Project kick-off: 100 A busway breaker plug

Customers with our sandwich busway under the factory roof want to feed single machines from it and switch them from the floor. We need a busway plug with a three-pole circuit breaker: an enclosed unit that plugs into an outlet and protects one machine. Plan for 2,000 a year.

Rating: 100 A, 277/480 V, 60 Hz, three phases, full neutral and earth, 25 kA at 480 V. UL 857 applies, and UL 489 for the breaker. Use is indoors and dry, IP20. Outer surfaces may run 30 K above the room.

The busway is fixed. Its housing is 112 mm across the flanges, which are 35 mm deep. The outlet face lies 4.5 mm behind the flange edges. Four tabs, 6.35 mm thick at 25 mm pitch, stand flush with that face or up to 5 mm behind it. A like earth tab sits 85 mm along the housing, 12.5 mm off centre. A hole for a 10 mm guide pin lies 68.5 mm the other way, 31 mm off centre.

Room: outlets repeat every 610 mm, and a plug stays within that pitch. On a horizontal run it may be 360 mm high and stand 275 mm out from the flange edges. One fitter lifts it overhead, so 13 kg at most.

Operation: by hookstick or chain, on horizontal and vertical runs, with no more than 150 N. A 150 N pull in any direction must damage nothing.

Safety:
- Earth connects at least 3 mm before the other poles.
- The plug cannot be fitted or removed while ON.
- The cover stays shut at ON unless released with a tool.
- OFF takes a padlock with a 7 mm shackle.
- With the cover open on a live busway, a 12 mm finger reaches no line-side metal.

Wiring: 2.5 to 50 mm² through 1-1/2 conduit, with 150 mm of bending room at the load terminals.

We have the usual switchgear works: machining, presswork, sheet metal, welding and finishing, with outside moulders, foundries, extruders, spring makers and component distributors.

## Design

**What the outlet and the operator ask**

The tabs are flat plates behind slots, so the plug must go on straight. It then hangs by the housing's flanges with its own weight, about 130 N, plus whatever the operator pulls. The worst pull is 150 N at the end of the handle, along its swing, sideways, or against a jammed breaker. The other hard cases are a fitter offering the plug up while it is ON, and a fault of 25 kA.

**The breaker lies along the run**

A UL 489 breaker of this rating is 152 x 105 mm. Standing across the busway, its toggle would move in the plane of a handle on the end wall, and the linkage would be simple. But 360 mm of height less 152 for the breaker and 150 for bending wires leaves 58 mm. Three 16 mm conductors side by side with 8 mm of air need 64 mm just to turn the corner.

So the breaker lies lengthwise, its line terminals 68 mm from the stabs. The load lugs look down the box with 230 mm to the far wall. The price is a toggle that moves at right angles to the handle's swing.

The enclosure is a U of 1.5 mm steel with two end walls and a hinged cover of 490 x 314 mm. The end wall that carries the handle is 2 mm thick.

**Sprung jaws, earth first**

Each tab enters a jaw of 1.5 mm beryllium copper. The tab spreads each side by 2.2 mm, which as a cantilever gives 3 x 138,000 x 6.75 x 2.2 / 52³, about 44 N. Plain copper would work close to its yield here and relax when warm.

The contact line stands 20 mm beyond the outlet face, so a tab recessed by 5 mm is still wiped over 15 mm. A fifth, identical jaw for earth is seated 10 mm further back. A 10 mm pin, 90 mm long, enters before any of them and admits the plug one way round only.

Cables with lugs have no room to bend in 68 mm. Flat copper straps of 16 x 3 mm do the job at 100 / 48 = 2.1 A/mm². The outer two jog by 10 mm, from the stab pitch of 25 to the breaker's 35. Copper posts pass through the moulded base, so each bolt clamps metal only and the plastic cannot creep out of the joint.

**Holding on overhead**

Fixed hooks behind one flange would be quick, but the plug would have to tilt in, and the stabs and pin forbid that. Instead, two steel guides seat on the flange edges and four clamps slide 35 mm inward behind the flanges. Each clamp is 0.6 mm short for the flange, so its screw springs it until it lies solid on a cup. Further torque loads the cup alone. The grip is about 1,030 N a clamp by estimate, to be tested. A small spring in the cup holds a slack clamp where the fitter slides it.

**Turning the pull round a corner**

A handle under the box could drive the toggle directly, but on a horizontal run it would swing level, and a chain from the floor could not work it. So the handle sits on the end wall and swings 36 degrees up to ON. Inside, a 95 mm crank moves a forked bail, which rocks 21.8 degrees. A window in its crossbar, at 63 mm radius, carries the toggle 2 x 63 x sin 10.9 = 24 mm.

The bail's lower pivot is a second hub that comes out through the side wall. On a vertical run the handle moves there.

The handle is a bent strip of 5 mm S355. Pulled sideways at the eye, a 3 mm strip would see 150 x 125 / 39 = 480 MPa at its weakest section, beside a hole. That is above the steel's 355 MPa yield; 5 mm brings it down to 150 x 125 / 108 = 174 MPa. The arms pass 2 mm outside the slide.

**One handle, three refusals**

A cam on the handle's hub drives a slide down 27.7 mm at ON. The slide's finger drops 24 mm behind the busway flange, and its web covers one clamp screw. Offered up at ON, the finger strikes the flange instead. One padlock through the slide and a fixed bracket locks OFF.

The crank also carries a catch that holds a sprung hook on the cover. A screwdriver through a 6 mm hole frees it. With the cover open, a sprung plate blocks the crank.

**Making 2,000 a year**

Sheet parts are laser-cut and bent, which needs no special dies and asks for open corners and common bend radii. The load end is punched. Enclosure parts are spot-welded, then powder-coated with the earth pads masked. Stabs, at 10,000 a year, and the three plain clamps, at 6,000, justify press tools. The fourth clamp has a guiding rail and is laser-cut. All four are hardened and tempered once bent, and baked after plating.

Hubs, bosses, pin, posts and cups are turned. The stab base, its retainer, the neutral block and the line shield are pressed from glass-filled polyester, with draft and a single pull. Lugs are sawn from an extrusion. Breaker, hinges, captive screws, studs and fasteners are bought. The hook slide's two screws are made to order with 3.5 mm shoulders, which leave its 3 mm steel 0.5 mm of play; 4 mm would leave it 1 mm loose.

**Order of assembly**

The box gets its pressed-in studs and is welded and coated first. Pin, clamps and earth strap follow, then, from the front, the pan, neutral block, interlock plate, latch and breaker. Stabs, posts and straps are built into their base on the bench, and the unit is set into its window and bolted up. Then come lugs, bail, crank, hub with cam and slide, handle and shield. The cover goes on last with its hook and earth lead.

**Check against the brief**

- Rating, 25 kA, UL 857, IP20: to be tested. The breaker is bought complete to UL 489. The neutral strap necks to 34.5 mm² at a screw hole, 2.9 A/mm² over a few millimetres.
- Surface 30 K: about 10 K on average, from 35 W / (0.5 m² x 7 W/m²K). Hot spots to be tested.
- Pitch 610 mm: met, 596 mm from guide to slide finger. With plugs on neighbouring outlets, the conduit has only about 80 mm to turn before the next handle. A 1-1/2 bend takes a radius of about 210 mm, so a right-angle fitting that goes in there must be found, or the knockout moved.
- Height 360 mm: met, 324 mm with the slide raised for reset. Projection 275 mm: met, 243 mm with the handle level.
- Mass 13 kg: missed, 13.8 kg. The cover, about 2.2 kg, must be 2 mm aluminium with riveted fittings, which weighs 2.2 x 2 / 1.5 x 2.7 / 7.85 = 1.0 kg. That gives 13.8 - 2.2 + 1.0 + 0.1 for a thicker piece at the bail's pivot = 12.7 kg, to be confirmed on the scales. The riveting has to be worked out first: at the hinges, a 2 mm rim leaves only 0.5 mm to the end wall for the rivets' inner ends.
- Switching under 150 N: to be tested. The long arm gives about 560 N at the toggle. The worst case, a chain on the short arm with the handle on the side hub, gives about 110 N before friction. The breaker's maker must state the force its toggle needs; if that is too near, the short arm must grow.
- Vertical runs: the handle fits the side hub, but its force is to be tested, as above. The long arm then points back beside the housing and needs about 90 mm clear behind the flange edges. On the end hub, a 5 mm spacer must take the handle's place to keep the cam tight.
- 150 N without damage: missed. Pulled hard against a jammed breaker, the pan's 1.5 mm ear at the bail's upper pivot is overloaded in twist. It must become a thicker piece of its own, whose thickness and fastening have to be worked out for that pull. The handle holds, as above. The slide's arm, struck at ON, would reach an estimated 230 MPa in 2.5 mm steel, against 213 allowed; in 3 mm it sees 230 x 2.5 / 3 = 192 at most, to be tested with a blow. Clamps 0.7 mm short would reach about 730 when seated, against 690 allowed even in C45 hardened and tempered to a yield of 1,150. They hold the plug overhead, so they are treated so and are only 0.6 mm short: 730 x 0.6 / 0.7 = 626 MPa, with about 1,030 N of grip. An error of 0.1 mm in clamp or flange undoes that, and bent steel varies by more. Cups matched to clamp and flange, or a springier hook, must be worked out before release, and both figures are to be tested.
- Earth first: met, 10 mm, and still 5 mm if only the earth tab is recessed.
- No fitting or removal at ON: met by the finger, which laps the flange by 24 mm.
- Cover shut at ON: met, the hook laps the catch's full 3 mm, with release by screwdriver.
- Padlock: met, 8 mm holes.
- Finger safety: missed at the neutral lug, which is unswitched and lies open. It needs a cover, unless the buyer exempts the neutral. The phases are to be tested with the 12 mm finger.
- Wires and conduit: met for size, 11 mm bores for a 9 mm strand and a 50 mm knockout. The conduit's turn is open, as above, and the lug's hold on 2.5 mm² is to be tested. Bending room: met, 230 mm.

The clamps and slide suit one flange depth, 35 mm. Real housings must be measured before the clamp tool is cut.

The model below still lacks the aluminium cover, the thicker piece at the bail's upper pivot, the neutral lug's cover and the spacer for vertical runs. All hold up its release.

design.py (build123d, millimetres) builds the pieces and their assembly, and ends with product, the parts list, where each made piece names the folder of its shop programs. Its other words: bodies: what moves as one, the first standing still; joins: how the copies of a body hold; joints: a tree, each at 0 in the pose drawn; after: joints that move first; holds_by: the pair that keeps a setting, or hand, or load; stops: copies that meet at the end of a range; loops: pins that close a linkage; couples: gears, screws, belts and cables; followers: pushed along until they touch; springs: their two ends; order: each copy with the way it comes from, and how far; show: about six seconds of the product at work; stands: false if it is held, hung or bolted down; mounted: what a wall, door or bench holds; along: threaded on before the wire is fixed; part_of: the larger machine; yearly: how many are made in a year; spec: the ratings, loads, sizes and flows of such a product; tools: tool points with their payload; harnesses: wires and cables with their ends, holds and runs, cut to length. Part 1 of 2:

FILE: design.py
"""Busway plug with a three-pole 100 A circuit breaker, standing at OFF."""
from math import atan2, cos, degrees, radians, sin, tan

from build123d import *


# Sheet thicknesses, inner bend radii and fits
THIN, END_T, PLATE, HEAVY, BAIL_T, HANDLE_T = 1.5, 2, 2.5, 3, 4, 5
BEND_R, PLATE_R, HEAVY_R, SPRING_R, HANDLE_R, CLAMP_R = 1.5, 2, 3, 3, 4, 6
PLAY, CHAMFER, RELIEF = 0.2, 0.5, 0.5

# Fasteners and their holes
M4_HOLE, M5_HOLE, M6_HOLE = 4.5, 5.5, 6.4
PILOT, PADLOCK, SPRING_EYE, FERRULE_D = 3.8, 8, 3, 5.5
SHOULDER_D, PIVOT_HOLE, SEAT_HOLE = 7, 7.3, 5.2  # a screw's shoulder seats on solid sheet
WASHER_T, CONICAL_T, WAVE_T, FLANGE_T, RING_T = 1.6, 1.5, 1, 1, 1

# Enclosure: x along the busway, y back from the cover's face, z up from the centre line, h forward from the back
COVER_L, COVER_H = 490, 314
COVER_SCREWS = [(30, s * 144) for s in (1, -1)]
FERRULE_H, SCREW_LIFT, CAPTIVE_L = 4.5, 5.6, 11
LATCH_SLOT_X, LATCH_SLOT = 237, (6, 25)
HINGE_X, HINGE_Z, HINGE_L, KNUCKLE_D = -COVER_L / 2 - THIN, 97, 26, 7
HINGE_Y, LEAF_SCREW_Y, LEAF_SCREW_Z = 24, 18, 7
BOX_L, BOX_H, DEPTH = COVER_L - 5, COVER_H - 5, 138
COVER_RIM, END_FLANGE, TAB_W, TAB_L = 20, 17, 20, 18
WALL_EDGE_Y, END_EDGE_Y = 5.5, 2
KNOCKOUT_Y, KNOCKOUT_D, KNOCKOUT_STEP = 85, 50, 0.8  # for 1-1/2 in conduit
BOND_X, BOND_Y, BOND_Z, TIE_Z, TIE_H = -215, 22, 130, 85, 4.5  # studs and ties of the cover's earth lead

# Guides and clamps
BUSWAY_W, BUSWAY_FLANGE = 112, 35  # the housing's width and the depth of its flanges
GUIDE_X, GUIDE_L = 265, 284
CLAMP_X, CLAMP_IN, CLAMP_TRAVEL = 253.5, 77, 35
CLAMP_WEB, CLAMP_TIP = 14.5, 38  # from the screw
CLAMP_SLOT_X, CLAMP_SLOT_W, CLAMP_RAIL = GUIDE_X - CLAMP_X, 6, 6.5
CLAMP_W, CLAMP_HEEL, CLAMP_GRIP = 2 * CLAMP_SLOT_X, 29, 0.6  # the flange springs the hook open by the grip
CLAMP_SLOT_END, CLAMP_SLOT_DEPTH = 21, 22
CLAMP_NUT, CLAMP_NUT_NOSE = (20, 16, 8), CLAMP_WEB - 2
CUP_D, CUP_H, CUP_BORE, CUP_FLOOR = 14, 12, 9.5, 2
CLAMP_SPRING = (0.9, 9, 20, CUP_H - CUP_FLOOR)  # wire, outside, free and fitted length
GUIDE_W, GUIDE_WEB, GUIDE_SEAT, GUIDE_LEG = 44, 12.5, 15.5, 33
CLAMP_DEPTH = GUIDE_SEAT + BUSWAY_FLANGE - CLAMP_GRIP + HEAVY - PLATE - CUP_H
LEG_Z, INNER_TAB_Z, SEAT_Z = (64.5, 75), (38.5, 61.5), (44, 58.5)
INNER_TAB, OUTER_TAB = 19.5, 24.5  # depths of the break-off tabs
PIN_Z, PIN_D, PIN_L, PIN_NOSE, PIN_THREAD = 31, 10, 90, 4, 12

# Handle and hub; "out" is measured from the end wall's outer face
HUB_Z, OFF_ANGLE = -14, 12
HUB_Y, THROW, RESET, OVERTRAVEL = 70, 36, 7, 5  # the overtravel past reset takes up the linkage's play and spring
HUB_D, SQUARE, BOSS_D, BOSS_FLANGE, BOSS_PLATE = 18, 14, 28, 34, (60, 70)
HUB_OUT, HUB_IN, RECESS = 5.5, 24.5, 0.5  # the hub's shoulders, and its ends below the levers' faces
HANDLE_W, HANDLE_DIP, HANDLE_RISE, HANDLE_REAR, EYE_D = 36, 17.5, 29, 65, 23
ARM_L, ARM_ANGLE, KNEE_R, TIP_L, TIP_ANGLE = 62, 7, 12, 91, 30
HANDLE_HOLE, HANDLE_HOLE_D = (9, 15.8), 10  # midway between two bends
CAM_R, TONGUE_D, TONGUE_GAP = 45, 16, 16.6
MID = BOX_H / 2 + HUB_OUT + HANDLE_T - RECESS  # the centre line above the floor

# Hook slide
SLIDE_OUT, SLIDE_Z = 33, (-60, 150)
SLIDE_WINDOW, SLIDE_RAIL = (11, 93), 9
HOOK_OUT, HOOK_Z, HOOK_CHAMFER, FINGER_W, FINGER_Z = 88.5, (91, 127), 14, 13, 60
SLIDE_FOOT_Y, SLIDE_WEB_Y, SLIDE_BACK_Y, SLIDE_CORNER = 90, 114, 148, 8
HOOK_Y = DEPTH + GUIDE_SEAT + BUSWAY_FLANGE + 3
EYE_NOTCH_Y, EYE_NOTCH_Z, EYE_NOTCH_OUT = 137, (-53, 5), 16  # room for a hook in the handle's rear eye
SLIDE_TOE = (55, 50)  # corner of the foot's wide part
SLIDE_SCREWS = [(100, z) for z in (105, -44)]
LOCK_Y, LOCK_Z, LOCK_L, LOCK_THROAT, LOCK_EDGE = 132, 140, 50, 14, 8

# Latch and cover interlock: u back and v up from the hub's axis, w out from the wall
NOSE_L, NOSE_LOW, NOSE_TOP = 17, -1.5, 22.5
LATCH_IN, LATCH_NECK, LATCH_PIVOT, LATCH_LIFT = END_T + PLATE + 0.3, 2, (-40, 0), 7.5
CRANK_R, CRANK_OFF, CRANK_BOSS, CRANK_TONGUE, CRANK_TIP = 95, 11, 17, 20, 5.5
CRANK_TAIL, TAIL_W, TAIL_GAP = 55, 15, 3.5  # the gap outlasts the linkage's play at OFF
CATCH_R, CATCH_W, CATCH_TIP = 32, 10, 188
PLATE_SCREW, PLATE_LOW, PLATE_TRAVEL = (10, -53), -85, 8
EAR_U, LUG_U, EAR_W, LUG_END, SPRING_V, SPRING_W = -5, 57.5, -23, -HUB_IN - 6, PLATE_SCREW[1], -18
SPRING = (0.9, 8, 45, LUG_U - EAR_U)  # wire, outside, free and fitted length

# Cover hook and its release: x and y from the hook's pivot
PAWL_Y, PAWL_LIFT, PAWL_STOP = 15, 18, (27, 144)  # the stop screw by radius and angle
BARB_X, BARB_Y, PAWL_THROAT, PAWL_BACK = 2.5, HUB_Y - CATCH_R + 2 - PAWL_Y, -6, -30
PADDLE_Y, RELEASE_HOLE, RELEASE_D = (24, 44), (44, 25), 6
HOOK_SPRING, HOOK_SPRING_X = (0.6, 7, 27, 19.5), -24

# UL 489 breaker of the 152 x 105 frame, its pan, the bail and the shield
BREAKER_X, BREAKER_Z = 65, 12.5
BREAKER_L, BREAKER_W, BREAKER_H, BREAKER_SEAT = 152, 105, 80, 40
POLE_PITCH, TERMINAL_X, TERMINAL_H, TERMINAL_POCKET, TERMINAL_T = 35, 52, 18, (32, 22), 6
POLES = [POLE_PITCH, 0, -POLE_PITCH]
BARRIER_GROOVE = (4, 5.5)
BREAKER_SCREWS = [(x, s * POLE_PITCH / 2) for x in (57, -57) for s in (1, -1)]
TOGGLE_H, TOGGLE_L, TOGGLE = 50, 58, (10, 16)
PAN_L, PAN_W, PAN_H, PAN_FOOT, PAN_FOOT_W, PAN_EAR, PAN_EAR_W = 136, 106, 14, 19, 142, 75, 50
PAN_STUDS = [(x, z) for x in (79, -79) for z in (64, -64)]
BAIL_H, BAIL_R, BAIL_W, YOKE = 52, 63, 30, (40, 50)
FORK_L, FORK_W, FORK_GAP, CHEEK_L, CHEEK_H = 172.5, 24, CRANK_TONGUE + 1.5, 29, 23
SHIELD_T, SHIELD_WALL, SHIELD_X, SHIELD_LAP, SHIELD_DEPTH, SHIELD_DROP, VENT = 3, 3.6, (41, 97.5), 10, 85, 57, (8, 45)
SHIELD_SCREWS = [(67, s * POLE_PITCH / 2) for s in (1, -1)]

# Stabs for bus tabs 6.35 thick that lie up to 5 behind the outlet's face, their base and the conductors
STAB_X, STAB_PITCH, STAB_W, STAB_BACK, STAB_NUT = 185, 25, 24, 22, (22, 12, 6)
JAW_L, JAW_GAP, JAW_SLOT, JAW_SLOT_L, LIP_L = 52, 1.6, 2.5, 22, 8
POST_D, POST_L = 14, 22
STABS = [STAB_PITCH * k for k in (1.5, 0.5, -0.5, -1.5)]
BASE, BASE_FLANGE, BASE_H, WALL = (42, 105), (52, 160), 50, 4
SHROUD_H, POCKET, POCKET_FLOOR = 21.5, (26.5, 22.4), 6
BASE_STUDS = [(x, z) for x in (17, -17) for z in (72, -72)]
RETAINER_SCREWS = [(x, z) for x in (15.5, -15.5) for z in (56, -56)]
STRAP_W, STRAP_TAIL, STRAP_END, STRAP_JOG = 16, 16.5, 7.5, (-26, -40)
COAT_ROOM = 0.5  # on each side of a strap in the stab base, for its epoxy coat
NEUTRAL_X, NEUTRAL_Z, NEUTRAL_SCREW, NEUTRAL_FOOT, NEUTRAL_RIB = 113, -95, 34, (84, 60), (6, 44, 10)
NEUTRAL_STUDS, NEUTRAL_SCREWS = [(0, s * 22) for s in (1, -1)], [(s * NEUTRAL_SCREW, 0) for s in (1, -1)]
LUG_W, LUG_L, LUG_H, LUG_TANG, WIRE_D, WIRE_H = 18, 16, 27, 5, 11, 11.5
LUG_KEY_X = -20  # where cheeks flank the neutral and earth lugs
EARTH_STAB, EARTH_STUDS, EARTH_PAD = (100, BREAKER_Z), [(22, 0), (-22, 0)], 34
EARTH_LUG, EARTH_RUN_X, EARTH_CHEEK_H = (35, -70), 58, 18


def polar(length, angle, start=(0, 0)):
    return start[0] + length * cos(radians(angle)), start[1] + length * sin(radians(angle))


def shifted(points, dx, dz):
    return [(x + dx, z + dz) for x, z in points]


# Places of fasteners, heights on the back, and the linkage's angles at OFF
STUDS = shifted(PAN_STUDS, BREAKER_X, BREAKER_Z) + shifted(BASE_STUDS, STAB_X, 0) + shifted(NEUTRAL_STUDS, NEUTRAL_X, NEUTRAL_Z)
STUDS += shifted(EARTH_STUDS, *EARTH_STAB)
HINGE_SCREWS = [(HINGE_Y + LEAF_SCREW_Y, z + s * LEAF_SCREW_Z) for z in (HINGE_Z, -HINGE_Z) for s in (1, -1)]
PAN_TOP = THIN + PAN_H
STRAP_H = PAN_TOP + TERMINAL_H
STAB_SEAT = STRAP_H - POST_L - THIN + PLAY
FORK_X = BOX_L / 2 - HUB_IN - HEAVY / 2 - BREAKER_X
FORK_OFF, FORK_ON = (degrees(atan2(HUB_Y + CRANK_R * sin(radians(a - CRANK_OFF)) - DEPTH + BAIL_H, FORK_X)) for a in (0, THROW))
BAIL_OFF = (FORK_OFF - FORK_ON) / 2
TOGGLE_OFF = degrees(atan2(BAIL_R * sin(radians(BAIL_OFF)), BAIL_R * cos(radians(BAIL_OFF)) + BAIL_H - PAN_TOP - TOGGLE_H))
CAM_Z = HUB_Z + CAM_R * sin(radians(OFF_ANGLE))
SLIDE_TRAVEL, SLIDE_RESET = (abs(polar(CAM_R, OFF_ANGLE - a, (0, HUB_Z))[1] - CAM_Z) for a in (THROW, -RESET - OVERTRAVEL))

BOTTOM = (Align.CENTER, Align.CENTER, Align.MIN)
TOP = (Align.CENTER, Align.CENTER, Align.MAX)


def bent(points, thickness, radius=BEND_R, knee=None):
    """The section of a strip that is bent along a centre line; a knee has a wider radius."""
    here = Vector(points[0])
    with BuildLine(mode=Mode.PRIVATE) as centre:
        for corner, after in zip(points[1:], points[2:]):
            inward, outward = (Vector(corner) - here).normalized(), (Vector(after) - corner).normalized()
            setback = ((KNEE_R if corner == knee else radius) + thickness / 2) * tan(radians(inward.get_angle(outward) / 2))
            straight = Line(here, -inward * setback + corner)
            here = TangentArc(straight @ 1, outward * setback + corner, tangent=inward) @ 1
        Line(here, points[-1])
    left, right = (centre.wire().offset_2d(thickness / 2, side=side, closed=False) for side in (Side.LEFT, Side.RIGHT))
    ends = [Edge.make_line(left @ k, right.vertices().sort_by_distance(left @ k)[0]) for k in (0, 1)]
    return Face(Wire([*left.edges(), *right.edges(), *ends]))


def window(xs, ys):
    """A rectangle from edge to edge."""
    return Pos(sum(xs) / 2, sum(ys) / 2) * Face.make_rect(abs(xs[1] - xs[0]), abs(ys[1] - ys[0]))


def core_pin(d, depth):
    """A moulded hole, with draft."""
    return Solid.make_cone(d / 2, d / 2 - depth * tan(radians(0.6)), depth, Plane.YX)


def hub_square(play):
    with BuildSketch(mode=Mode.PRIVATE) as square:
        Rectangle(SQUARE + play, SQUARE + play)
        Circle((HUB_D + play) / 2, mode=Mode.INTERSECT)
    return square.sketch


# Enclosure

def make_box():
    wall, tab = (BOX_H - THIN) / 2, DEPTH - 1.5 * THIN
    half = [(BOX_H / 2 - TAB_L, tab), (wall, tab), (wall, THIN / 2)]
    with BuildPart() as box:
        with BuildSketch(Plane.YZ):
            add(bent(half + [(-z, h) for z, h in reversed(half)], THIN))
        extrude(amount=BOX_L / 2, both=True)
        with BuildSketch(Plane.XY.offset(DEPTH)):  # leaves a tab for each cover screw
            Rectangle(BOX_L, BOX_H)
            with Locations(COVER_SCREWS):
                Rectangle(TAB_W, 2 * TAB_L, mode=Mode.SUBTRACT)
        extrude(amount=-WALL_EDGE_Y, mode=Mode.SUBTRACT)
        with BuildSketch():
            with Locations((STAB_X, 0)):
                RectangleRounded(BASE[0] + 1, BASE[1] + 1, 2)
            with Locations(STUDS):
                Circle(5 / 2)
            with Locations(EARTH_LUG):
                Circle(6 / 2)
            with Locations(EARTH_STAB):
                RectangleRounded(*POCKET, 1)
        with BuildSketch(Plane.XY.offset(DEPTH - 2 * THIN)), Locations(COVER_SCREWS):
            Circle(M6_HOLE / 2)  # room for the cage nuts' float
        with BuildSketch(Plane.XZ.offset(BOX_H / 2 - THIN)), Locations((BREAKER_X, BAIL_H)):
            Circle(BOSS_D / 2)
        extrude(amount=THIN, mode=Mode.SUBTRACT)
    return box.part


def end_plate(t):
    """An end wall with three flanges that lap inside the box."""
    side, back, corner = BOX_H / 2 - THIN, DEPTH - THIN, 2 * t + RELIEF
    half = [(side - t / 2, -END_FLANGE), (side - t / 2, -t / 2)]
    with BuildPart(mode=Mode.PRIVATE) as plate:
        with BuildSketch(Plane.YZ.offset(END_EDGE_Y)):
            add(bent(half + [(-z, w) for z, w in reversed(half)], t, t))
        extrude(amount=back - corner - END_EDGE_Y)
        with BuildSketch(Plane.XZ):
            add(bent([(DEPTH / 2, -t / 2), (back - t / 2, -t / 2), (back - t / 2, -END_FLANGE)], t, t))
        extrude(amount=side - corner, both=True)
    return plate.part


def make_handle_end():
    with BuildPart() as end:
        add(end_plate(END_T))
        with Locations((HUB_Y, HUB_Z)):
            Hole(BOSS_D / 2)
        with Locations(SLIDE_SCREWS + shifted([LATCH_PIVOT, PLATE_SCREW], HUB_Y, HUB_Z)):
            Hole(SEAT_HOLE / 2)
        with Locations(RELEASE_HOLE):
            Hole(RELEASE_D / 2)
    return end.part


def make_load_end():
    with BuildPart() as end:
        add(end_plate(THIN))
        with Locations(HINGE_SCREWS):
            Hole(M4_HOLE / 2)
        with Locations((KNOCKOUT_Y, 0)):  # the knockout is sheared part way and stays shut
            Cylinder(KNOCKOUT_D / 2, THIN + KNOCKOUT_STEP, align=TOP)
            Cylinder(KNOCKOUT_D / 2, KNOCKOUT_STEP, align=TOP, mode=Mode.SUBTRACT)
    return end.part


def make_cover():
    corner = BEND_R + THIN
    with BuildPart() as cover:
        for plane, span, width in (Plane.XZ, COVER_L, COVER_H), (Plane.YZ, COVER_H, COVER_L):
            rim = (span - THIN) / 2
            with BuildSketch(plane):
                add(bent([(-rim, -COVER_RIM), (-rim, -THIN / 2), (rim, -THIN / 2), (rim, -COVER_RIM)], THIN))
            extrude(amount=width / 2 - corner, both=True)
        with BuildSketch(Plane.XY.offset(-COVER_RIM)):  # the rims close each corner but for a relief
            with GridLocations(0, COVER_H - THIN, 1, 2):
                Rectangle(COVER_L - THIN, THIN)
            with GridLocations(COVER_L - THIN, 0, 2, 1):
                Rectangle(THIN, COVER_H - 2 * THIN - 0.6)
        extrude(amount=COVER_RIM - corner - 1)
        with Locations((LATCH_SLOT_X, 0)):
            Box(*LATCH_SLOT, THIN, align=TOP, mode=Mode.SUBTRACT)
        with Locations(COVER_SCREWS):
            Hole(FERRULE_D / 2)
    return cover.part


def make_cover_hook():
    """Its ramped barb snaps behind the crank's catch at ON; a screwdriver through the end wall pushes the paddle to free it."""
    seat = THIN - PAWL_Y + HOOK_SPRING[3]
    radius, middle, half = PAWL_STOP[0], PAWL_STOP[1] - PAWL_LIFT / 2, radians(PAWL_LIFT / 2)
    with BuildPart() as hook:
        with BuildSketch() as outline:
            Polygon((8, -8), (8, 9), (PAWL_THROAT, 9), (PAWL_THROAT, BARB_Y), (BARB_X, BARB_Y), (BARB_X, BARB_Y + 2),
                    (PAWL_THROAT - 1, BARB_Y + 15), (PAWL_BACK, PADDLE_Y[1]), (PAWL_BACK, seat), (-18, seat), (-7, -8), align=None)
            fillet(outline.vertices().group_by(Axis.Y)[0], 5)
            with Locations((HOOK_SPRING_X, seat)):  # a spigot for the spring
                Rectangle(4, 10)
            Circle(PIVOT_HOLE / 2, mode=Mode.SUBTRACT)
            with Locations(polar(radius * cos(half), middle)):
                SlotOverall(2 * radius * sin(half) + SHOULDER_D, PIVOT_HOLE + 2 * PLAY, rotation=middle + 90, mode=Mode.SUBTRACT)
        extrude(amount=PLATE / 2, both=True)
        with BuildSketch(Plane.XZ.offset(-PADDLE_Y[1])):
            add(bent([(PAWL_BACK, 0), (PAWL_BACK - 5, 0), (PAWL_BACK - 5, RELEASE_HOLE[1] - HUB_Z + 10)], PLATE, PLATE_R))
        extrude(amount=PADDLE_Y[1] - PADDLE_Y[0])
    return hook.part


def make_hook_bracket():
    """Its ear carries the cover hook's pivot and stop; a hole in its foot seats the spring."""
    ear, foot, root, height = -PLATE - PLAY, THIN + PLATE / 2 - PAWL_Y, (-14, 9), 22
    with BuildPart() as bracket:
        with BuildSketch(Plane.YZ.offset(root[0])):
            add(bent([(foot, height), (foot, ear), (8, ear)], PLATE, PLATE_R))
        extrude(amount=root[1] - root[0])
        with BuildSketch(Plane.XY.offset(ear)):
            SlotCenterPoint(polar(PAWL_STOP[0] / 2, PAWL_STOP[1]), polar(*PAWL_STOP), 13)
            with Locations(polar(*PAWL_STOP)):
                Circle(8)
        with BuildSketch(Plane.XZ.offset(-foot)):
            add(window((HOOK_SPRING_X - 7.5, root[0]), (4, height)))
            with Locations((HOOK_SPRING_X, 0)):
                Rectangle(15, 15)
                Circle((HOOK_SPRING[1] + RELIEF) / 2, mode=Mode.SUBTRACT)
        extrude(amount=PLATE / 2, both=True)
        with Locations((0, 0), polar(*PAWL_STOP)):
            Hole(SEAT_HOLE / 2)
    return bracket.part


def make_boss():
    with BuildPart() as boss:
        Cylinder(BOSS_FLANGE / 2, HUB_OUT - WAVE_T, align=BOTTOM)
        Cylinder((BOSS_D - PLAY) / 2, HUB_IN, align=TOP)
        ends = boss.edges().filter_by(GeomType.CIRCLE).sort_by(Axis.Z)
        chamfer([ends[0], ends[-1]], CHAMFER)
        Hole(HUB_D / 2)
    return boss.part


def make_boss_plate():
    """Backs the thin side wall against a knock on the handle."""
    with BuildPart() as plate:
        with BuildSketch():
            RectangleRounded(*BOSS_PLATE, 10)
        extrude(amount=PLATE)
        Hole(BOSS_D / 2)
    return plate.part


def make_lockout_bracket():
    """Its hole and the hook slide's take one padlock at OFF; its web stands in line with the slide's thrust."""
    outer, edge = SLIDE_OUT - HEAVY - PLATE / 2 - 1, LOCK_EDGE
    with BuildPart() as bracket:
        with BuildSketch(Plane.XZ.offset(-edge)):
            add(bent([(THIN, PLATE / 2), (-LOCK_THROAT, PLATE / 2), (-LOCK_THROAT, outer), (edge, outer)], PLATE, PLATE_R))
        extrude(amount=LOCK_L)
        with Locations((0, 0, outer)):
            Cylinder(PADLOCK / 2, PLATE, mode=Mode.SUBTRACT)
    return bracket.part


# What holds the plug on the busway

def make_guide():
    """The flange edges of the busway sit between break-off tabs; the legs straddle its housing."""
    with BuildPart() as guide:
        with BuildSketch(Plane.XZ):
            add(bent([(-GUIDE_W, -PLATE / 2), (-PLATE / 2, -PLATE / 2), (-PLATE / 2, -GUIDE_LEG)], PLATE, PLATE_R))
        extrude(amount=GUIDE_L / 2, both=True)
        with BuildSketch(Plane.YZ):
            add(window((0, GUIDE_L / 2), (-GUIDE_LEG, -GUIDE_WEB)))
            add(window(LEG_Z, (-GUIDE_LEG, 0)), mode=Mode.SUBTRACT)
            add(window((BUSWAY_W / 2 + 0.5, LEG_Z[0]), (-GUIDE_LEG, -OUTER_TAB)), mode=Mode.SUBTRACT)
            add(window(INNER_TAB_Z, (-INNER_TAB, 0)), mode=Mode.SUBTRACT)
            add(window(SEAT_Z, (-INNER_TAB, -GUIDE_SEAT)))
            mirror(about=Plane.YZ)
        extrude(amount=-PLATE, mode=Mode.SUBTRACT)
        with BuildSketch(), Locations((CLAMP_X - GUIDE_X, 0)):
            with GridLocations(0, 2 * CLAMP_IN + CLAMP_TRAVEL, 1, 2):
                SlotOverall(CLAMP_TRAVEL + 6, M6_HOLE, rotation=90)
            with Locations((0, PIN_Z)):
                Circle(M6_HOLE / 2)
        extrude(amount=-PLATE, mode=Mode.SUBTRACT)
    return guide.part


def make_clamp(rail=0):
    """The waist passes the guide's leg; the screw draws the hook against the flange until the foot lies on its cup."""
    foot, hook = -HEAVY / 2, HEAVY / 2 - CLAMP_DEPTH
    with BuildPart() as clamp:
        with BuildSketch(Plane.YZ.offset(-CLAMP_W / 2)):
            add(bent([(CLAMP_HEEL, foot), (-CLAMP_WEB, foot), (-CLAMP_WEB, hook), (-CLAMP_TIP, hook)], HEAVY, CLAMP_R))
        extrude(amount=CLAMP_W + rail)
        with Locations((CLAMP_SLOT_X, CLAMP_SLOT_END), (-CLAMP_SLOT_X, CLAMP_SLOT_END)):
            Box(CLAMP_SLOT_W, 2 * CLAMP_SLOT_END, CLAMP_SLOT_DEPTH, align=(Align.CENTER, Align.MAX, Align.MAX), mode=Mode.SUBTRACT)
        Hole(M6_HOLE / 2)
    return clamp.part


def make_guided_clamp():
    """Behind the hook slide no finger can hold the clamp square, so a rail straddles the guide's leg."""
    return make_clamp(rail=CLAMP_RAIL)


def make_clamp_nut():
    """A tapped bar that stiffens the clamp's foot; its mitred nose meets the web, so it can't turn."""
    (length, width, thickness), nose = CLAMP_NUT, -CLAMP_NUT_NOSE
    with BuildPart() as bar:
        with BuildSketch(Plane.YZ):
            Polygon((nose + thickness, 0), (nose, -thickness), (nose + length, -thickness), (nose + length, 0), align=None)
        extrude(amount=width / 2, both=True)
        Hole(6 / 2)
    return bar.part


def make_clamp_cup():
    """The clamp's fulcrum and solid stop; the spring in it pinches the guide, so a slack clamp stays where it is slid."""
    with BuildPart() as cup:
        Cylinder(CUP_D / 2, CUP_H, align=BOTTOM)
        with Locations((0, 0, CUP_H)):
            CounterBoreHole(M6_HOLE / 2, CUP_BORE / 2, CUP_H - CUP_FLOOR)
    return cup.part


def make_alignment_pin():
    with BuildPart() as pin:
        with BuildSketch(Plane.XZ) as half:
            Polygon((0, -PIN_THREAD), (2.3, -PIN_THREAD), (3, 0.7 - PIN_THREAD), (3, 0), (PIN_D / 2, 0), (PIN_D / 2, PIN_L), (0, PIN_L), align=None)
            fillet(half.vertices().sort_by_distance((PIN_D / 2, PIN_L))[0], PIN_NOSE)
        revolve(axis=Axis.Z)
    return pin.part


# Operating mechanism

def make_handle():
    knee = polar(ARM_L, 180 - ARM_ANGLE, (-HANDLE_DIP, HANDLE_RISE))
    tip, eye = (polar(length, 180 + TIP_ANGLE, knee) for length in (TIP_L, TIP_L - HANDLE_W / 2))
    eyes = [Plane(Pos(HANDLE_REAR - HANDLE_W / 2, 0, HANDLE_RISE)), Plane(Pos(eye[0], 0, eye[1]) * Rot(0, 180 - TIP_ANGLE, 0))]
    with BuildPart() as handle:
        with BuildSketch(Plane.XZ):
            add(bent([(HANDLE_REAR, HANDLE_RISE), (HANDLE_DIP, HANDLE_RISE), (HANDLE_DIP, HANDLE_T / 2),
                      (-HANDLE_DIP, HANDLE_T / 2), (-HANDLE_DIP, HANDLE_RISE), knee, tip], HANDLE_T, HANDLE_R, knee))
        extrude(amount=HANDLE_W / 2, both=True)
        with BuildSketch(*eyes):  # a round end with an eye for hookstick or chain
            Rectangle(HANDLE_W / 2 + 1, HANDLE_W, align=(Align.MIN, Align.CENTER))
            Circle(HANDLE_W / 2, mode=Mode.SUBTRACT)
            Circle(EYE_D / 2)
        with BuildSketch(Plane.YZ.offset(-HANDLE_DIP)), Locations(HANDLE_HOLE):
            Circle(HANDLE_HOLE_D / 2)
        with BuildSketch():
            add(hub_square(PLAY))
        extrude(amount=HANDLE_T, both=True, mode=Mode.SUBTRACT)
    return handle.part


def make_hub(outer=HEAVY + HANDLE_T, inner=HEAVY):
    """It runs greased in its boss. Squares at both ends carry the torque; the outer one takes drive cam and handle."""
    with BuildPart() as hub:
        with Locations((0, 0, RECESS - HUB_IN - inner)):
            Cylinder((HUB_D - 0.1) / 2, HUB_IN + HUB_OUT + outer + inner - 2 * RECESS, align=BOTTOM)
        chamfer(hub.edges().filter_by(GeomType.CIRCLE), CHAMFER)
        with BuildSketch(Plane.XY.offset(HUB_OUT), Plane.YX.offset(HUB_IN)):
            Circle(HUB_D / 2)
            Rectangle(SQUARE, SQUARE, mode=Mode.SUBTRACT)
        extrude(amount=outer + inner, mode=Mode.SUBTRACT)
        Hole(6 / 2)
    return hub.part


def make_side_hub():
    """The bail's lower pivot. On a vertical busway it takes the handle, long arm to the rear, under a spare screw"""
    return make_hub(HANDLE_T, BAIL_T)


def tongue_lever(length, d):
    """A lever from the hub to a round tongue."""
    with BuildSketch(mode=Mode.PRIVATE) as lever:
        Circle(CRANK_BOSS)
        Polygon((0, -13), (length, -5), (length, 5), (0, 13), align=None)
        with Locations((length, 0)):
            Circle(d / 2)
    return lever.sketch


def make_drive_cam():
    with BuildPart() as cam:
        with BuildSketch():
            add(tongue_lever(CAM_R, TONGUE_D))
            add(hub_square(PLAY), mode=Mode.SUBTRACT)
        extrude(amount=HEAVY)
    return cam.part


def make_crank():
    """The tongue drives the bail, the curved catch holds the cover, the tail meets the interlock plate."""
    root, far = CATCH_TIP + THROW + 4, 2 * CATCH_R
    with BuildPart() as crank:
        with BuildSketch():
            Polygon((0, 0), polar(far, CATCH_TIP), polar(far, root), align=None)
            Circle(CATCH_R, mode=Mode.SUBTRACT)
            Polygon((0, 0), polar(far, root), polar(far, root + 20), polar(CRANK_BOSS, 270), align=None)
            Circle(CATCH_R + CATCH_W, mode=Mode.INTERSECT)
            add(tongue_lever(CRANK_R, CRANK_TONGUE), rotation=90 + CRANK_OFF)
            Circle(CRANK_R + CRANK_TIP, mode=Mode.INTERSECT)
            Rectangle(CRANK_TAIL, TAIL_W, align=(Align.MIN, Align.CENTER))
            add(hub_square(PLAY), rotation=OFF_ANGLE, mode=Mode.SUBTRACT)
        extrude(amount=HEAVY)
    return crank.part


def make_hook_slide():
    """At ON its finger drops behind the busway's flange and its web covers the clamp screw."""
    foot, flange, (low, high) = PLAY + HEAVY / 2, SLIDE_OUT - HEAVY / 2, SLIDE_Z
    with BuildPart() as slide:
        with BuildSketch(Plane.XZ.offset(-high)):
            add(bent([(SLIDE_TOE[0], foot), (SLIDE_WEB_Y, foot), (SLIDE_WEB_Y, flange), (HOOK_Y, flange), (HOOK_Y, HOOK_OUT)], HEAVY, HEAVY_R))
        extrude(amount=high - low)
        with BuildSketch():
            far = HOOK_Y + HEAVY
            add(window((SLIDE_BACK_Y, far), (HOOK_Z[1], high)))
            add(window((0, SLIDE_FOOT_Y), (low, SLIDE_TOE[1])))
            Polygon((SLIDE_BACK_Y - SLIDE_CORNER, low), (far, low), (far, HOOK_Z[0]), (SLIDE_BACK_Y, HOOK_Z[0]),
                    (SLIDE_BACK_Y, low + SLIDE_CORNER), align=None)
            with Locations(shifted(SLIDE_SCREWS, 0, (SLIDE_TRAVEL - SLIDE_RESET) / 2)):
                SlotOverall(SLIDE_TRAVEL + SLIDE_RESET + SHOULDER_D, PIVOT_HOLE + PLAY, rotation=90)
            with Locations((LOCK_Y, LOCK_Z)):
                Circle(PADLOCK / 2)
        extrude(amount=HOOK_OUT, mode=Mode.SUBTRACT)
        with BuildSketch(Plane.YZ.offset(HOOK_Y)):
            add(window((FINGER_Z, HOOK_Z[0]), (HOOK_OUT - FINGER_W, HOOK_OUT)))
        extrude(amount=HEAVY / 2, both=True)
        chamfer(slide.edges().filter_by(Axis.X).group_by(Axis.Z)[-1].sort_by(Axis.Y)[-1], HOOK_CHAMFER)
        fillet(slide.edges().filter_by(Axis.X).filter_by_position(Axis.Z, 2 * SLIDE_OUT, HOOK_OUT), 1.5)
        with BuildSketch(Plane.YZ.offset(SLIDE_WEB_Y)):
            add(window(SLIDE_WINDOW, (0, SLIDE_OUT - SLIDE_RAIL)))
            add(window((CAM_Z - TONGUE_GAP / 2, CAM_Z + TONGUE_GAP / 2), (0, HUB_OUT + 2 * HEAVY)))
        extrude(amount=5, both=True, mode=Mode.SUBTRACT)
        with BuildSketch(Plane.XY.offset(EYE_NOTCH_OUT)):
            add(window((SLIDE_FOOT_Y, EYE_NOTCH_Y), EYE_NOTCH_Z))
        extrude(amount=SLIDE_OUT, mode=Mode.SUBTRACT)
    return slide.part


def make_bail():
    """A window in the crossbar is the toggle's yoke; the upper leg runs on to the fork, whose tall cheeks flank the crank's tongue."""
    low, high, end = HUB_IN + BAIL_T / 2 - BOX_H / 2 - BREAKER_Z, PAN_EAR + RELIEF + BAIL_T / 2, BAIL_W / 2
    cheek, neck, drop = (FORK_GAP + BAIL_T) / 2, FORK_GAP / 2 - BAIL_T, -CHEEK_H - BAIL_T / 2
    crossbar, fork = Plane.XZ.offset(BAIL_R), Pos(0, 0, high) * Rot(0, 0, (FORK_OFF + FORK_ON) / 2)
    with BuildPart() as bail:
        with BuildSketch(Plane.YZ):
            add(bent([(end, low), (-BAIL_R, low), (-BAIL_R, high), (end, high)], BAIL_T, BAIL_T))
        extrude(amount=BAIL_W / 2, both=True)
        fillet(bail.edges().filter_by(Axis.Z).group_by(Axis.Y)[-1], 2)
        with BuildSketch(Plane(fork)):
            Polygon((0, -FORK_W / 2), (FORK_L - CHEEK_L, -neck), (FORK_L - CHEEK_L, neck), (0, FORK_W / 2), align=None)
        with BuildSketch(crossbar):
            RectangleRounded(*YOKE, 4)
        extrude(amount=BAIL_T / 2, both=True)
        with BuildSketch(Plane(fork * Plane.YZ.location).offset(FORK_L)):
            add(bent([(-cheek, drop), (-cheek, 0), (cheek, 0), (cheek, drop)], BAIL_T, BAIL_T))
        extrude(amount=-CHEEK_L)
        with BuildSketch(Plane.XY.offset(low)):
            add(hub_square(PLAY))
        with BuildSketch(Plane.XY.offset(high)):
            Circle(PIVOT_HOLE / 2)
        with BuildSketch(crossbar):
            RectangleRounded(TOGGLE[0] + 1, TOGGLE[1] + 6, 1.5)
        extrude(amount=BAIL_T, both=True, mode=Mode.SUBTRACT)
    return bail.part


def make_latch():
    """The nose hooks down over the cover and takes a padlock; the heel rests under the boss."""
    face, middle, heel = -HUB_Y - 2 * PLAY, -LATCH_IN - HEAVY / 2, (PLAY - BOSS_D) / 2
    ear, foot = EAR_U - HEAVY / 2, EAR_U - 9
    nose = [(face, LATCH_NECK), (face, NOSE_LOW), (face - 3, NOSE_LOW), (face - NOSE_L, 6), (face - NOSE_L, NOSE_TOP - 3), (face, NOSE_TOP)]
    with BuildPart() as latch:
        with BuildSketch(Plane.XY.offset(middle)) as outline:
            Polygon(*nose, (-56, NOSE_TOP), (-30, 6), (-22, heel), (4, heel), (4, heel - 8),
                    (foot, -36), (foot, SPRING_V - 7), (-26, SPRING_V - 7), (-58, LATCH_NECK), align=None)
            fillet(outline.vertices().group_by(Axis.X)[0], 8)
            with Locations((face - 7.5, 11.5)):
                Circle(PADLOCK / 2, mode=Mode.SUBTRACT)
            with Locations(LATCH_PIVOT):
                Circle(PIVOT_HOLE / 2, mode=Mode.SUBTRACT)
        extrude(amount=HEAVY / 2, both=True)
        with BuildSketch(Plane.XZ.offset(-SPRING_V)):
            add(bent([(foot, middle), (ear, middle), (ear, EAR_W)], HEAVY, HEAVY_R))
        extrude(amount=7, both=True)
        with BuildSketch(Plane.YZ.offset(EAR_U)), Locations((SPRING_V, SPRING_W)):
            Circle(SPRING_EYE / 2)
        extrude(amount=-HEAVY, mode=Mode.SUBTRACT)
    return latch.part


def make_interlock_plate():
    """The shut cover holds it back by its nose; set free, its lug comes under the crank's tail."""
    nose, foot, lug = THIN - HUB_Y, 48, LUG_U + PLATE / 2
    middle, top, low = -END_T - PLAY - PLATE / 2, -TAIL_W / 2 - TAIL_GAP, PLATE_LOW
    with BuildPart() as plate:
        with BuildSketch(Plane.XY.offset(middle)) as outline:
            Polygon((nose, top), (nose, -27), (-48, -27), (-20, low), (foot, low), (foot, -41), (-8, -41), (-20, -24), (-20, 11),
                    (-54, 11), (-54, top), align=None)
            fillet(outline.vertices().filter_by_position(Axis.X, nose, foot - 1), 3)
            with Locations(shifted([LATCH_PIVOT, PLATE_SCREW], (PLATE_TRAVEL - 1) / 2, 0)):
                SlotOverall(PLATE_TRAVEL + 1 + SHOULDER_D, PIVOT_HOLE, mode=Mode.SUBTRACT)
        extrude(amount=PLATE / 2, both=True)
        with BuildSketch(Plane.XZ.offset(-top)):
            add(bent([(foot, middle), (lug, middle), (lug, LUG_END)], PLATE, PLATE_R))
        extrude(amount=top - low)
        with BuildSketch(Plane.YZ.offset(LUG_U)), Locations((SPRING_V, SPRING_W), (SPRING_V, EAR_W - SPRING_EYE / 2)):
            Circle(SPRING_EYE / 2)  # the spring's loop goes round the bridge between them
        extrude(amount=PLATE, mode=Mode.SUBTRACT)
    return plate.part


def coil(wire, outside, free, fitted):
    return ring(outside - 2 * wire, outside, fitted)


def make_spring():
    return coil(*SPRING)


def make_hook_spring():
    return coil(*HOOK_SPRING)


def make_clamp_spring():
    return coil(*CLAMP_SPRING)


def make_pan():
    """A hat section under the breaker, with an ear for the bail's upper pivot; its studs stand outside the line shield."""
    top, ear, pivot = PAN_H - THIN / 2, PAN_EAR - THIN / 2, BAIL_H - THIN
    half = [(PAN_L / 2 + PAN_FOOT, THIN / 2), (PAN_L / 2, THIN / 2), (PAN_L / 2, top)]
    with BuildPart() as pan:
        with BuildSketch(Plane.XZ):
            add(bent(half + [(-x, h) for x, h in reversed(half)], THIN))
        extrude(amount=PAN_W / 2, both=True)
        with GridLocations(PAN_L + PAN_FOOT + 4, 0, 2, 1):
            Box(PAN_FOOT - 4, PAN_FOOT_W, THIN, align=BOTTOM)
        with BuildSketch(Plane.YZ):
            add(bent([(0, top), (ear, top), (ear, pivot + 12)], THIN))
        extrude(amount=PAN_EAR_W / 2, both=True)
        fillet(pan.edges().filter_by(Axis.Y).group_by(Axis.Z)[-1], 10)
        with Locations(BREAKER_SCREWS):
            Hole(M4_HOLE / 2)
        with Locations(PAN_STUDS):
            Hole(6 / 2)
        with Locations(Plane.XZ), Locations((0, pivot)):
            Hole(SEAT_HOLE / 2)
    return pan.part


# Current path

def make_stab():
    """A sprung jaw of four fingers, which the bus tab spreads by 2.2 a side; a fault current pinches it tighter."""
    root, knee = ((STAB_BACK - THIN) / 2, -THIN / 2), ((JAW_GAP + THIN) / 2, -JAW_L)
    half = [polar(LIP_L, -65, knee), knee, root]
    lean = degrees(atan2(root[1] - knee[1], root[0] - knee[0]))
    with BuildPart() as stab:
        with BuildSketch(Plane.YZ):
            add(bent(half + [(-z, h) for z, h in reversed(half)], THIN, SPRING_R))
        extrude(amount=STAB_W / 2, both=True)
        Hole(M6_HOLE / 2, THIN)
        with BuildSketch(*[Plane(Rot(0, 0, turn) * Pos(0, *knee) * Rot(lean, 0, 0)) for turn in (0, 180)]):
            SlotOverall(2 * JAW_SLOT_L, JAW_SLOT, rotation=90)
        extrude(amount=6, both=True, mode=Mode.SUBTRACT)
    return stab.part


def make_stab_nut():
    """A tapped bar that can't turn between the jaws and presses the stab's back onto its post, or onto the earth strap."""
    with BuildPart() as bar:
        Box(*STAB_NUT, align=TOP)
        Hole(6 / 2)
    return bar.part


def make_stab_post():
    """Carries the current through the pocket's floor; the bolt clamps only metal."""
    return ring(M6_HOLE, POST_D, POST_L)


def make_stab_base():
    """Each stab bears on the floor of its pocket and stands out of the shroud, which seats on the outlet; each strap lies in a channel."""
    seat, channel = STRAP_H - THIN - COAT_ROOM, STRAP_W / 2 + COAT_ROOM + 2 * PLAY
    with BuildPart() as base:
        with BuildSketch():
            RectangleRounded(*BASE_FLANGE, 6)
        extrude(amount=WALL, taper=1)
        for height in BASE_H, -SHROUD_H:
            with BuildSketch(Plane.XY if height > 0 else -Plane.XY):
                RectangleRounded(*BASE, 3)
            extrude(amount=abs(height), taper=0.6)
        with Locations(RETAINER_SCREWS):
            Cone(6, 5.4, BASE_H, align=BOTTOM)
        with BuildSketch(-Plane.XY.offset(BASE_H)), GridLocations(0, STAB_PITCH, 1, 4):
            RectangleRounded(*POCKET, 1.5)
        extrude(amount=BASE_H - STAB_SEAT - POCKET_FLOOR, taper=0.6, mode=Mode.SUBTRACT)
        with BuildSketch(Plane.XY.offset(BASE_H)):
            for z in STABS[:3]:
                add(window((-BASE[0], STRAP_TAIL + 1), (z - channel, z + channel)))
            add(window((-channel, channel), (-BASE[1], STABS[3])))
        extrude(amount=BASE_H - seat, dir=(0, 0, -1), taper=1, mode=Mode.SUBTRACT)
        with BuildSketch(Plane.XY.offset(-SHROUD_H)), GridLocations(0, STAB_PITCH, 1, 4):
            RectangleRounded(*POCKET, 1.5)
        extrude(amount=SHROUD_H + STAB_SEAT, taper=0.6, mode=Mode.SUBTRACT)
        with Locations([(0, z, STAB_SEAT + POCKET_FLOOR) for z in STABS]):
            add(core_pin(POST_D + 1, POCKET_FLOOR), mode=Mode.SUBTRACT)
        with Locations((0, 0, WALL)), Locations(BASE_STUDS):
            add(core_pin(M5_HOLE, WALL), mode=Mode.SUBTRACT)
        with Locations((0, 0, BASE_H)), Locations(RETAINER_SCREWS):
            add(core_pin(PILOT, 14), mode=Mode.SUBTRACT)
    return base.part


def make_retainer():
    """A lid over the stab bolts; two fingers in each pocket hold the strap down."""
    with BuildPart() as retainer:
        with BuildSketch():
            RectangleRounded(BASE[0] + 2, BASE[1] + 20, 6)
        extrude(amount=WALL, taper=1)
        with BuildSketch():
            with Locations([(0, z) for z in STABS[:3]]), GridLocations(27, 0, 2, 1):
                Rectangle(6, STRAP_W)
            with Locations((0, STABS[3] - 11.5)):
                Rectangle(STRAP_W, 6)
            with Locations((0, STABS[3] + 8.9)):
                Rectangle(STRAP_W, 3)
        extrude(amount=BASE_H + THIN - STRAP_H - HEAVY - COAT_ROOM, dir=(0, 0, -1), taper=1)
        with Locations((0, 0, WALL)), Locations(RETAINER_SCREWS):
            add(core_pin(M4_HOLE + PLAY, WALL), mode=Mode.SUBTRACT)
    return retainer.part


def make_outer_strap():
    end, jog = BREAKER_X + TERMINAL_X - STAB_X, POLE_PITCH - STAB_PITCH
    with BuildPart() as strap:
        with BuildSketch():
            add(bent([(STRAP_TAIL, 0), (STRAP_JOG[0], 0), (STRAP_JOG[1], jog), (end - STRAP_END, jog)], STRAP_W))
        extrude(amount=HEAVY)
        with Locations((0, 0), (end, jog)):
            Hole(M6_HOLE / 2)
    return strap.part


def make_centre_strap():
    end = BREAKER_X + TERMINAL_X - STAB_X
    with BuildPart() as strap:
        with BuildSketch():
            add(window((end - STRAP_END, STRAP_TAIL), (-STRAP_W / 2, STRAP_W / 2)))
        extrude(amount=HEAVY)
        with Locations((0, 0), (end, 0)):
            Hole(M6_HOLE / 2)
    return strap.part


def make_neutral_strap():
    x, z = NEUTRAL_X - STAB_X, NEUTRAL_Z - STABS[3]
    with BuildPart() as strap:
        with BuildSketch():
            add(bent([(0, 10), (0, z), (x - NEUTRAL_SCREW - STRAP_END, z)], STRAP_W, 4))
        extrude(amount=HEAVY)
        with Locations((0, 0), (x, z)):
            Hole(M6_HOLE / 2)
        with Locations(shifted(NEUTRAL_SCREWS, x, z)):
            Hole(M4_HOLE / 2)
    return strap.part


def make_neutral_block():
    """The middle post nests the lug's nut and the strap is screwed to the outer ones; notched ribs key the lug and brace the strap."""
    height = STRAP_H - THIN
    with BuildPart() as block:
        with BuildSketch():
            RectangleRounded(*NEUTRAL_FOOT, 8)
        extrude(amount=WALL, taper=1)
        Cone(10, 9.4, height, align=BOTTOM)
        with Locations(NEUTRAL_SCREWS):
            Cone(6, 5.4, height, align=BOTTOM)
        with BuildSketch():
            Rectangle(2 * NEUTRAL_SCREW, WALL)
        extrude(amount=height, taper=1)
        for x, notch in (LUG_KEY_X, LUG_W + 0.8), (NEUTRAL_SCREW, STRAP_W + 1.4):
            with BuildSketch(), Locations((x, 0)):
                Rectangle(*NEUTRAL_RIB[:2])
            extrude(amount=height + NEUTRAL_RIB[2], taper=0.6)
            with BuildSketch(Plane.XY.offset(height + NEUTRAL_RIB[2])), Locations((x, 0)):
                Rectangle(2 * NEUTRAL_RIB[0], notch)
            extrude(amount=NEUTRAL_RIB[2], dir=(0, 0, -1), taper=1, mode=Mode.SUBTRACT)
        with BuildSketch(-Plane.XY.offset(height)):
            RegularPolygon(10.5 / 2, 6, major_radius=False)
        extrude(amount=6, taper=1, mode=Mode.SUBTRACT)
        with Locations((0, 0, height)):
            add(core_pin(9, height - 6), mode=Mode.SUBTRACT)
            with Locations(NEUTRAL_SCREWS):
                add(core_pin(PILOT, 14), mode=Mode.SUBTRACT)
        with Locations((0, 0, WALL)), Locations(NEUTRAL_STUDS):
            add(core_pin(M5_HOLE, WALL), mode=Mode.SUBTRACT)
    return block.part


def make_earth_strap():
    """Links the earth stab to its lug; a pad shuts the stab's window, and two cheeks key the lug."""
    (x, z), (lug_x, lug_z), cheek = EARTH_STAB, EARTH_LUG, EARTH_LUG[0] + LUG_KEY_X
    with BuildPart() as strap:
        with BuildSketch(Plane.XZ.offset(-lug_z)):
            add(bent([(lug_x, HEAVY / 2), (cheek, HEAVY / 2), (cheek, EARTH_CHEEK_H)], HEAVY, HEAVY_R))
        extrude(amount=EARTH_PAD / 2, both=True)
        with Locations((cheek, lug_z)):
            Box(4 * HEAVY, LUG_W + 2 * PLAY, EARTH_CHEEK_H, align=BOTTOM, mode=Mode.SUBTRACT)
        with BuildSketch():
            add(bent([(x + EARTH_STUDS[0][0] + STRAP_END, z), (EARTH_RUN_X, z), (EARTH_RUN_X, lug_z), EARTH_LUG], STRAP_W, 4))
            with Locations(EARTH_STAB):
                RectangleRounded(POCKET[0] + 4, POCKET[1] + 4, 2)
        extrude(amount=HEAVY)
        with Locations(EARTH_STAB, EARTH_LUG):
            Hole(M6_HOLE / 2)
        with Locations(shifted(EARTH_STUDS, x, z)):
            Hole(M5_HOLE / 2)
    return strap.part


def make_lug():
    """Lug M6, for one wire of 2.5 to 50 mm2."""
    half = LUG_L / 2
    with BuildPart() as lug:
        with BuildSketch(Plane.XZ) as section:
            Polygon((half, 0), (half, LUG_TANG), (-half, LUG_TANG), (-half, LUG_H), (-half - LUG_L, LUG_H), (-half - LUG_L, 0), align=None)
            fillet(section.vertices(), 0.8)
        extrude(amount=LUG_W / 2, both=True)
        Hole(M6_HOLE / 2)
        with Locations(Plane.YZ), Locations((0, WIRE_H)):
            Hole(WIRE_D / 2)
        with Locations((-LUG_L, 0, LUG_H)):
            Hole(10 / 2, LUG_H - WIRE_H)
    return lug.part


def make_line_shield():
    """A hood that shuts the line terminals in between breaker and stab base; barriers give each pole's arc gas its own duct and vent."""
    (start, end), face, half = SHIELD_X, BREAKER_L / 2, SHIELD_WALL / 2
    side, tongue = BREAKER_W / 2 + PLAY + half, face - BARRIER_GROOVE[0] + PLAY
    with BuildPart() as shield:
        with BuildSketch():
            add(window((start, end), (-side - half, side + half)))
        extrude(amount=SHIELD_T, taper=1)
        with BuildSketch(-Plane.XY):
            add(window((face - SHIELD_LAP, end), (side - half, side + half)))
            Polygon((tongue, POLE_PITCH / 2 - half), (end, STAB_PITCH / 2 - half), (end, STAB_PITCH / 2 + half), (tongue, POLE_PITCH / 2 + half), align=None)
            mirror(about=Plane.XZ)
        extrude(amount=SHIELD_DEPTH, taper=0.6)
        with BuildSketch(-Plane.XY):
            add(window((end - SHIELD_WALL, end), (-side, side)))
        extrude(amount=SHIELD_DROP, taper=0.6)
        with BuildSketch(Plane.XY.offset(-SHIELD_DROP)), Locations([(end, z) for z in POLES]):
            Rectangle(4 * SHIELD_WALL, VENT[0])
        extrude(amount=VENT[1], taper=1, mode=Mode.SUBTRACT)
        with Locations((0, 0, SHIELD_T)), Locations(SHIELD_SCREWS):
            add(core_pin(M4_HOLE + PLAY, SHIELD_T), mode=Mode.SUBTRACT)
    return shield.part


# Bought units; the breaker comes sealed and calibrated, with its contacts, arc chutes and trip inside

def make_breaker():
    with BuildPart() as case:
        Box(BREAKER_L, BREAKER_W, BREAKER_H, align=BOTTOM)
        with Locations((0, 0, BREAKER_H)):
            Box(72, 60, 6, align=BOTTOM)
        with Locations((0, 0, TERMINAL_H - TERMINAL_T)), GridLocations(BREAKER_L - TERMINAL_POCKET[0], POLE_PITCH, 2, 3):
            Box(*TERMINAL_POCKET, BREAKER_H, align=BOTTOM, mode=Mode.SUBTRACT)
        with GridLocations(BREAKER_L - BARRIER_GROOVE[0], POLE_PITCH, 2, 2):
            Box(*BARRIER_GROOVE, BREAKER_H, align=BOTTOM, mode=Mode.SUBTRACT)
        with Locations((0, 0, TERMINAL_H)), GridLocations(2 * TERMINAL_X, POLE_PITCH, 2, 3):
            Hole(7 / 2, 14)
        with BuildSketch(Plane.YZ.offset(BREAKER_L / 2 - TERMINAL_POCKET[0])):  # the arc chutes' vents
            with Locations((0, TOGGLE_H)), GridLocations(POLE_PITCH, 6, 3, 4):
                Rectangle(16, 2)
        extrude(amount=-3, mode=Mode.SUBTRACT)
        with BuildSketch(Plane.XZ), Locations((0, TOGGLE_H)):  # the toggle's seat and the slot it swings in
            Circle(10.1)
            Polygon((-6, 0), (6, 0), (19, 40), (-19, 40), align=None)
        extrude(amount=TOGGLE[1] / 2 + PLAY, both=True, mode=Mode.SUBTRACT)
        with Locations((0, 0, BREAKER_H)):
            with Locations(BREAKER_SCREWS):
                CounterBoreHole(M4_HOLE / 2, 9 / 2, BREAKER_H - BREAKER_SEAT)
            with Locations(SHIELD_SCREWS):
                Hole(PILOT / 2, 17)
    return case.part


def make_breaker_toggle():
    with BuildPart() as toggle:
        Cylinder(10, TOGGLE[1], rotation=(90, 0, 0))
        Box(*TOGGLE, TOGGLE_L, align=BOTTOM)
        fillet(toggle.edges().group_by(Axis.Z)[-1], 2)
    return toggle.part

def make_breaker_terminal():
    with BuildPart() as terminal:
        with Locations(((BREAKER_L - TERMINAL_POCKET[0]) / 2 - TERMINAL_X, 0)):
            Box(*TERMINAL_POCKET, TERMINAL_T, align=TOP)
        Hole(6 / 2)
    return terminal.part


def make_box_leaf():
    wall = -BOX_L / 2 - HINGE_X
    with BuildPart() as leaf:
        with BuildSketch():
            Circle(KNUCKLE_D / 2)
            add(window((wall - THIN, wall), (0, LEAF_SCREW_Y + 8)))
        extrude(amount=HINGE_L / 2, both=True)
        Box(9, 9, HINGE_L / 2 + PLAY, mode=Mode.SUBTRACT)
        Cylinder(1.95, HINGE_L)
        with Locations(Plane.YZ), Locations((LEAF_SCREW_Y, LEAF_SCREW_Z), (LEAF_SCREW_Y, -LEAF_SCREW_Z)):
            Hole(M4_HOLE / 2)
    return leaf.part


def make_cover_leaf():
    with BuildPart() as leaf:
        with BuildSketch():
            add(window((0, THIN), (4 - HINGE_Y, -4)))
        extrude(amount=HINGE_L / 2, both=True)
        with BuildSketch():
            Circle(KNUCKLE_D / 2)
            add(window((0, THIN), (-4, 0)))
        extrude(amount=HINGE_L / 4, both=True)
        Hole(4 / 2)
    return leaf.part


def make_ferrule():
    """Its tapped lip keeps the necked screw captive."""
    with BuildPart() as ferrule:
        Cylinder(6.4 / 2, FERRULE_H, align=BOTTOM)
        Cylinder((FERRULE_D + 0.08) / 2, THIN - PLAY, align=TOP)  # over the knurl
        Hole(4.2 / 2, FERRULE_H - THIN)
        Hole(4 / 2)
    return ferrule.part


def make_cover_screw():
    with BuildPart() as captive:
        add(screw(4, CAPTIVE_L, 8, 4, "slot"))
        with Locations((0, 0, -SCREW_LIFT)):
            add(ring(3, 4, SCREW_LIFT), mode=Mode.SUBTRACT)
    return captive.part


# Standard parts

def ring(bore, outside, height):
    with BuildPart() as part:
        Cylinder(outside / 2, height, align=BOTTOM)
        Hole(bore / 2)
    return part.part


def screw(d, length, head_d, head_h, drive, shoulder=0):
    with BuildPart() as part:
        with BuildSketch():
            RegularPolygon(head_d / 2, 6, major_radius=False) if drive == "hex" else Circle(head_d / 2)
        extrude(amount=head_h)
        if drive in ("slot", "cross"):
            fillet(part.edges().sort_by(Axis.Z)[-1], head_h / 2)
        if drive != "hex":
            with BuildSketch(Plane.XY.offset(head_h)):
                if drive == "socket":
                    RegularPolygon((d - 1) / 2, 6, major_radius=False)
                elif drive == "slot":
                    Rectangle(head_d, 1.2)
                else:
                    Rectangle(d, 1)
                    Rectangle(1, d)
            extrude(amount=-head_h / 2, mode=Mode.SUBTRACT)
        Cylinder(d / 2, length + shoulder, align=TOP)
        if shoulder:
            Cylinder(SHOULDER_D / 2, shoulder, align=TOP)
    return part.part


def nut(d, flats, height, flange=0, sides=6):
    with BuildPart() as part:
        with BuildSketch():
            RegularPolygon(flats / 2, sides, major_radius=False)
        extrude(amount=height)
        if flange:
            Cylinder(flange / 2, FLANGE_T, align=BOTTOM)
        Hole(d / 2)
    return part.part


def weld_stud(d, length, flange):
    with BuildPart() as part:
        Cylinder(flange / 2, FLANGE_T, align=BOTTOM)
        Cylinder(d / 2, length, align=BOTTOM)
    return part.part


def tie_mount():
    with BuildPart() as part:
        Box(19, 19, 1.5, align=BOTTOM)
        Box(7, 9, TIE_H, align=BOTTOM)
        with Locations((0, 0, 1.5)):
            Box(7, 4, 1.6, align=BOTTOM, mode=Mode.SUBTRACT)
    return part.part


def set_screw(d, length):
    """Its round point closes on the floor of the lug's bore."""
    with BuildPart() as part:
        Cylinder(d / 2, length, align=TOP)
        fillet(part.edges().sort_by(Axis.Z)[0], d / 2 - 0.5)
        with BuildSketch():
            RegularPolygon(d / 4, 6, major_radius=False)
        extrude(amount=-4, mode=Mode.SUBTRACT)
    return part.part


# Places: on the back (z toward the cover), on the end walls and the bottom (z outward)

def back(x, z, h=0):
    return Pos(x, DEPTH - h, MID + z) * Rot(90, 0, 0)


FLIP = Rot(180, 0, 0)
HANDLE_END = Pos(BOX_L / 2, 0, MID) * Plane.YZ.location
LOAD_END = Pos(-BOX_L / 2, 0, MID) * Plane.YZ.location * FLIP
HUB = HANDLE_END * Pos(HUB_Y, HUB_Z)
HANDLE = HUB * Rot(0, 0, OFF_ANGLE)
BREAKER = back(BREAKER_X, BREAKER_Z, PAN_TOP)
BAIL = Pos(BREAKER_X, DEPTH - BAIL_H, MID + BREAKER_Z) * Rot(0, 0, BAIL_OFF)
SIDE_HUB = BAIL * Pos(0, 0, -BREAKER_Z - BOX_H / 2) * FLIP
HINGES = [Pos(HINGE_X, HINGE_Y, MID + z) for z in (HINGE_Z, -HINGE_Z)]
CLAMPS = [back(0, 0) * Rot(0, 0, turn) * Pos(x, CLAMP_IN + out)
          for turn, out in ((0, 0), (180, CLAMP_TRAVEL)) for x in (CLAMP_X, -CLAMP_X)]
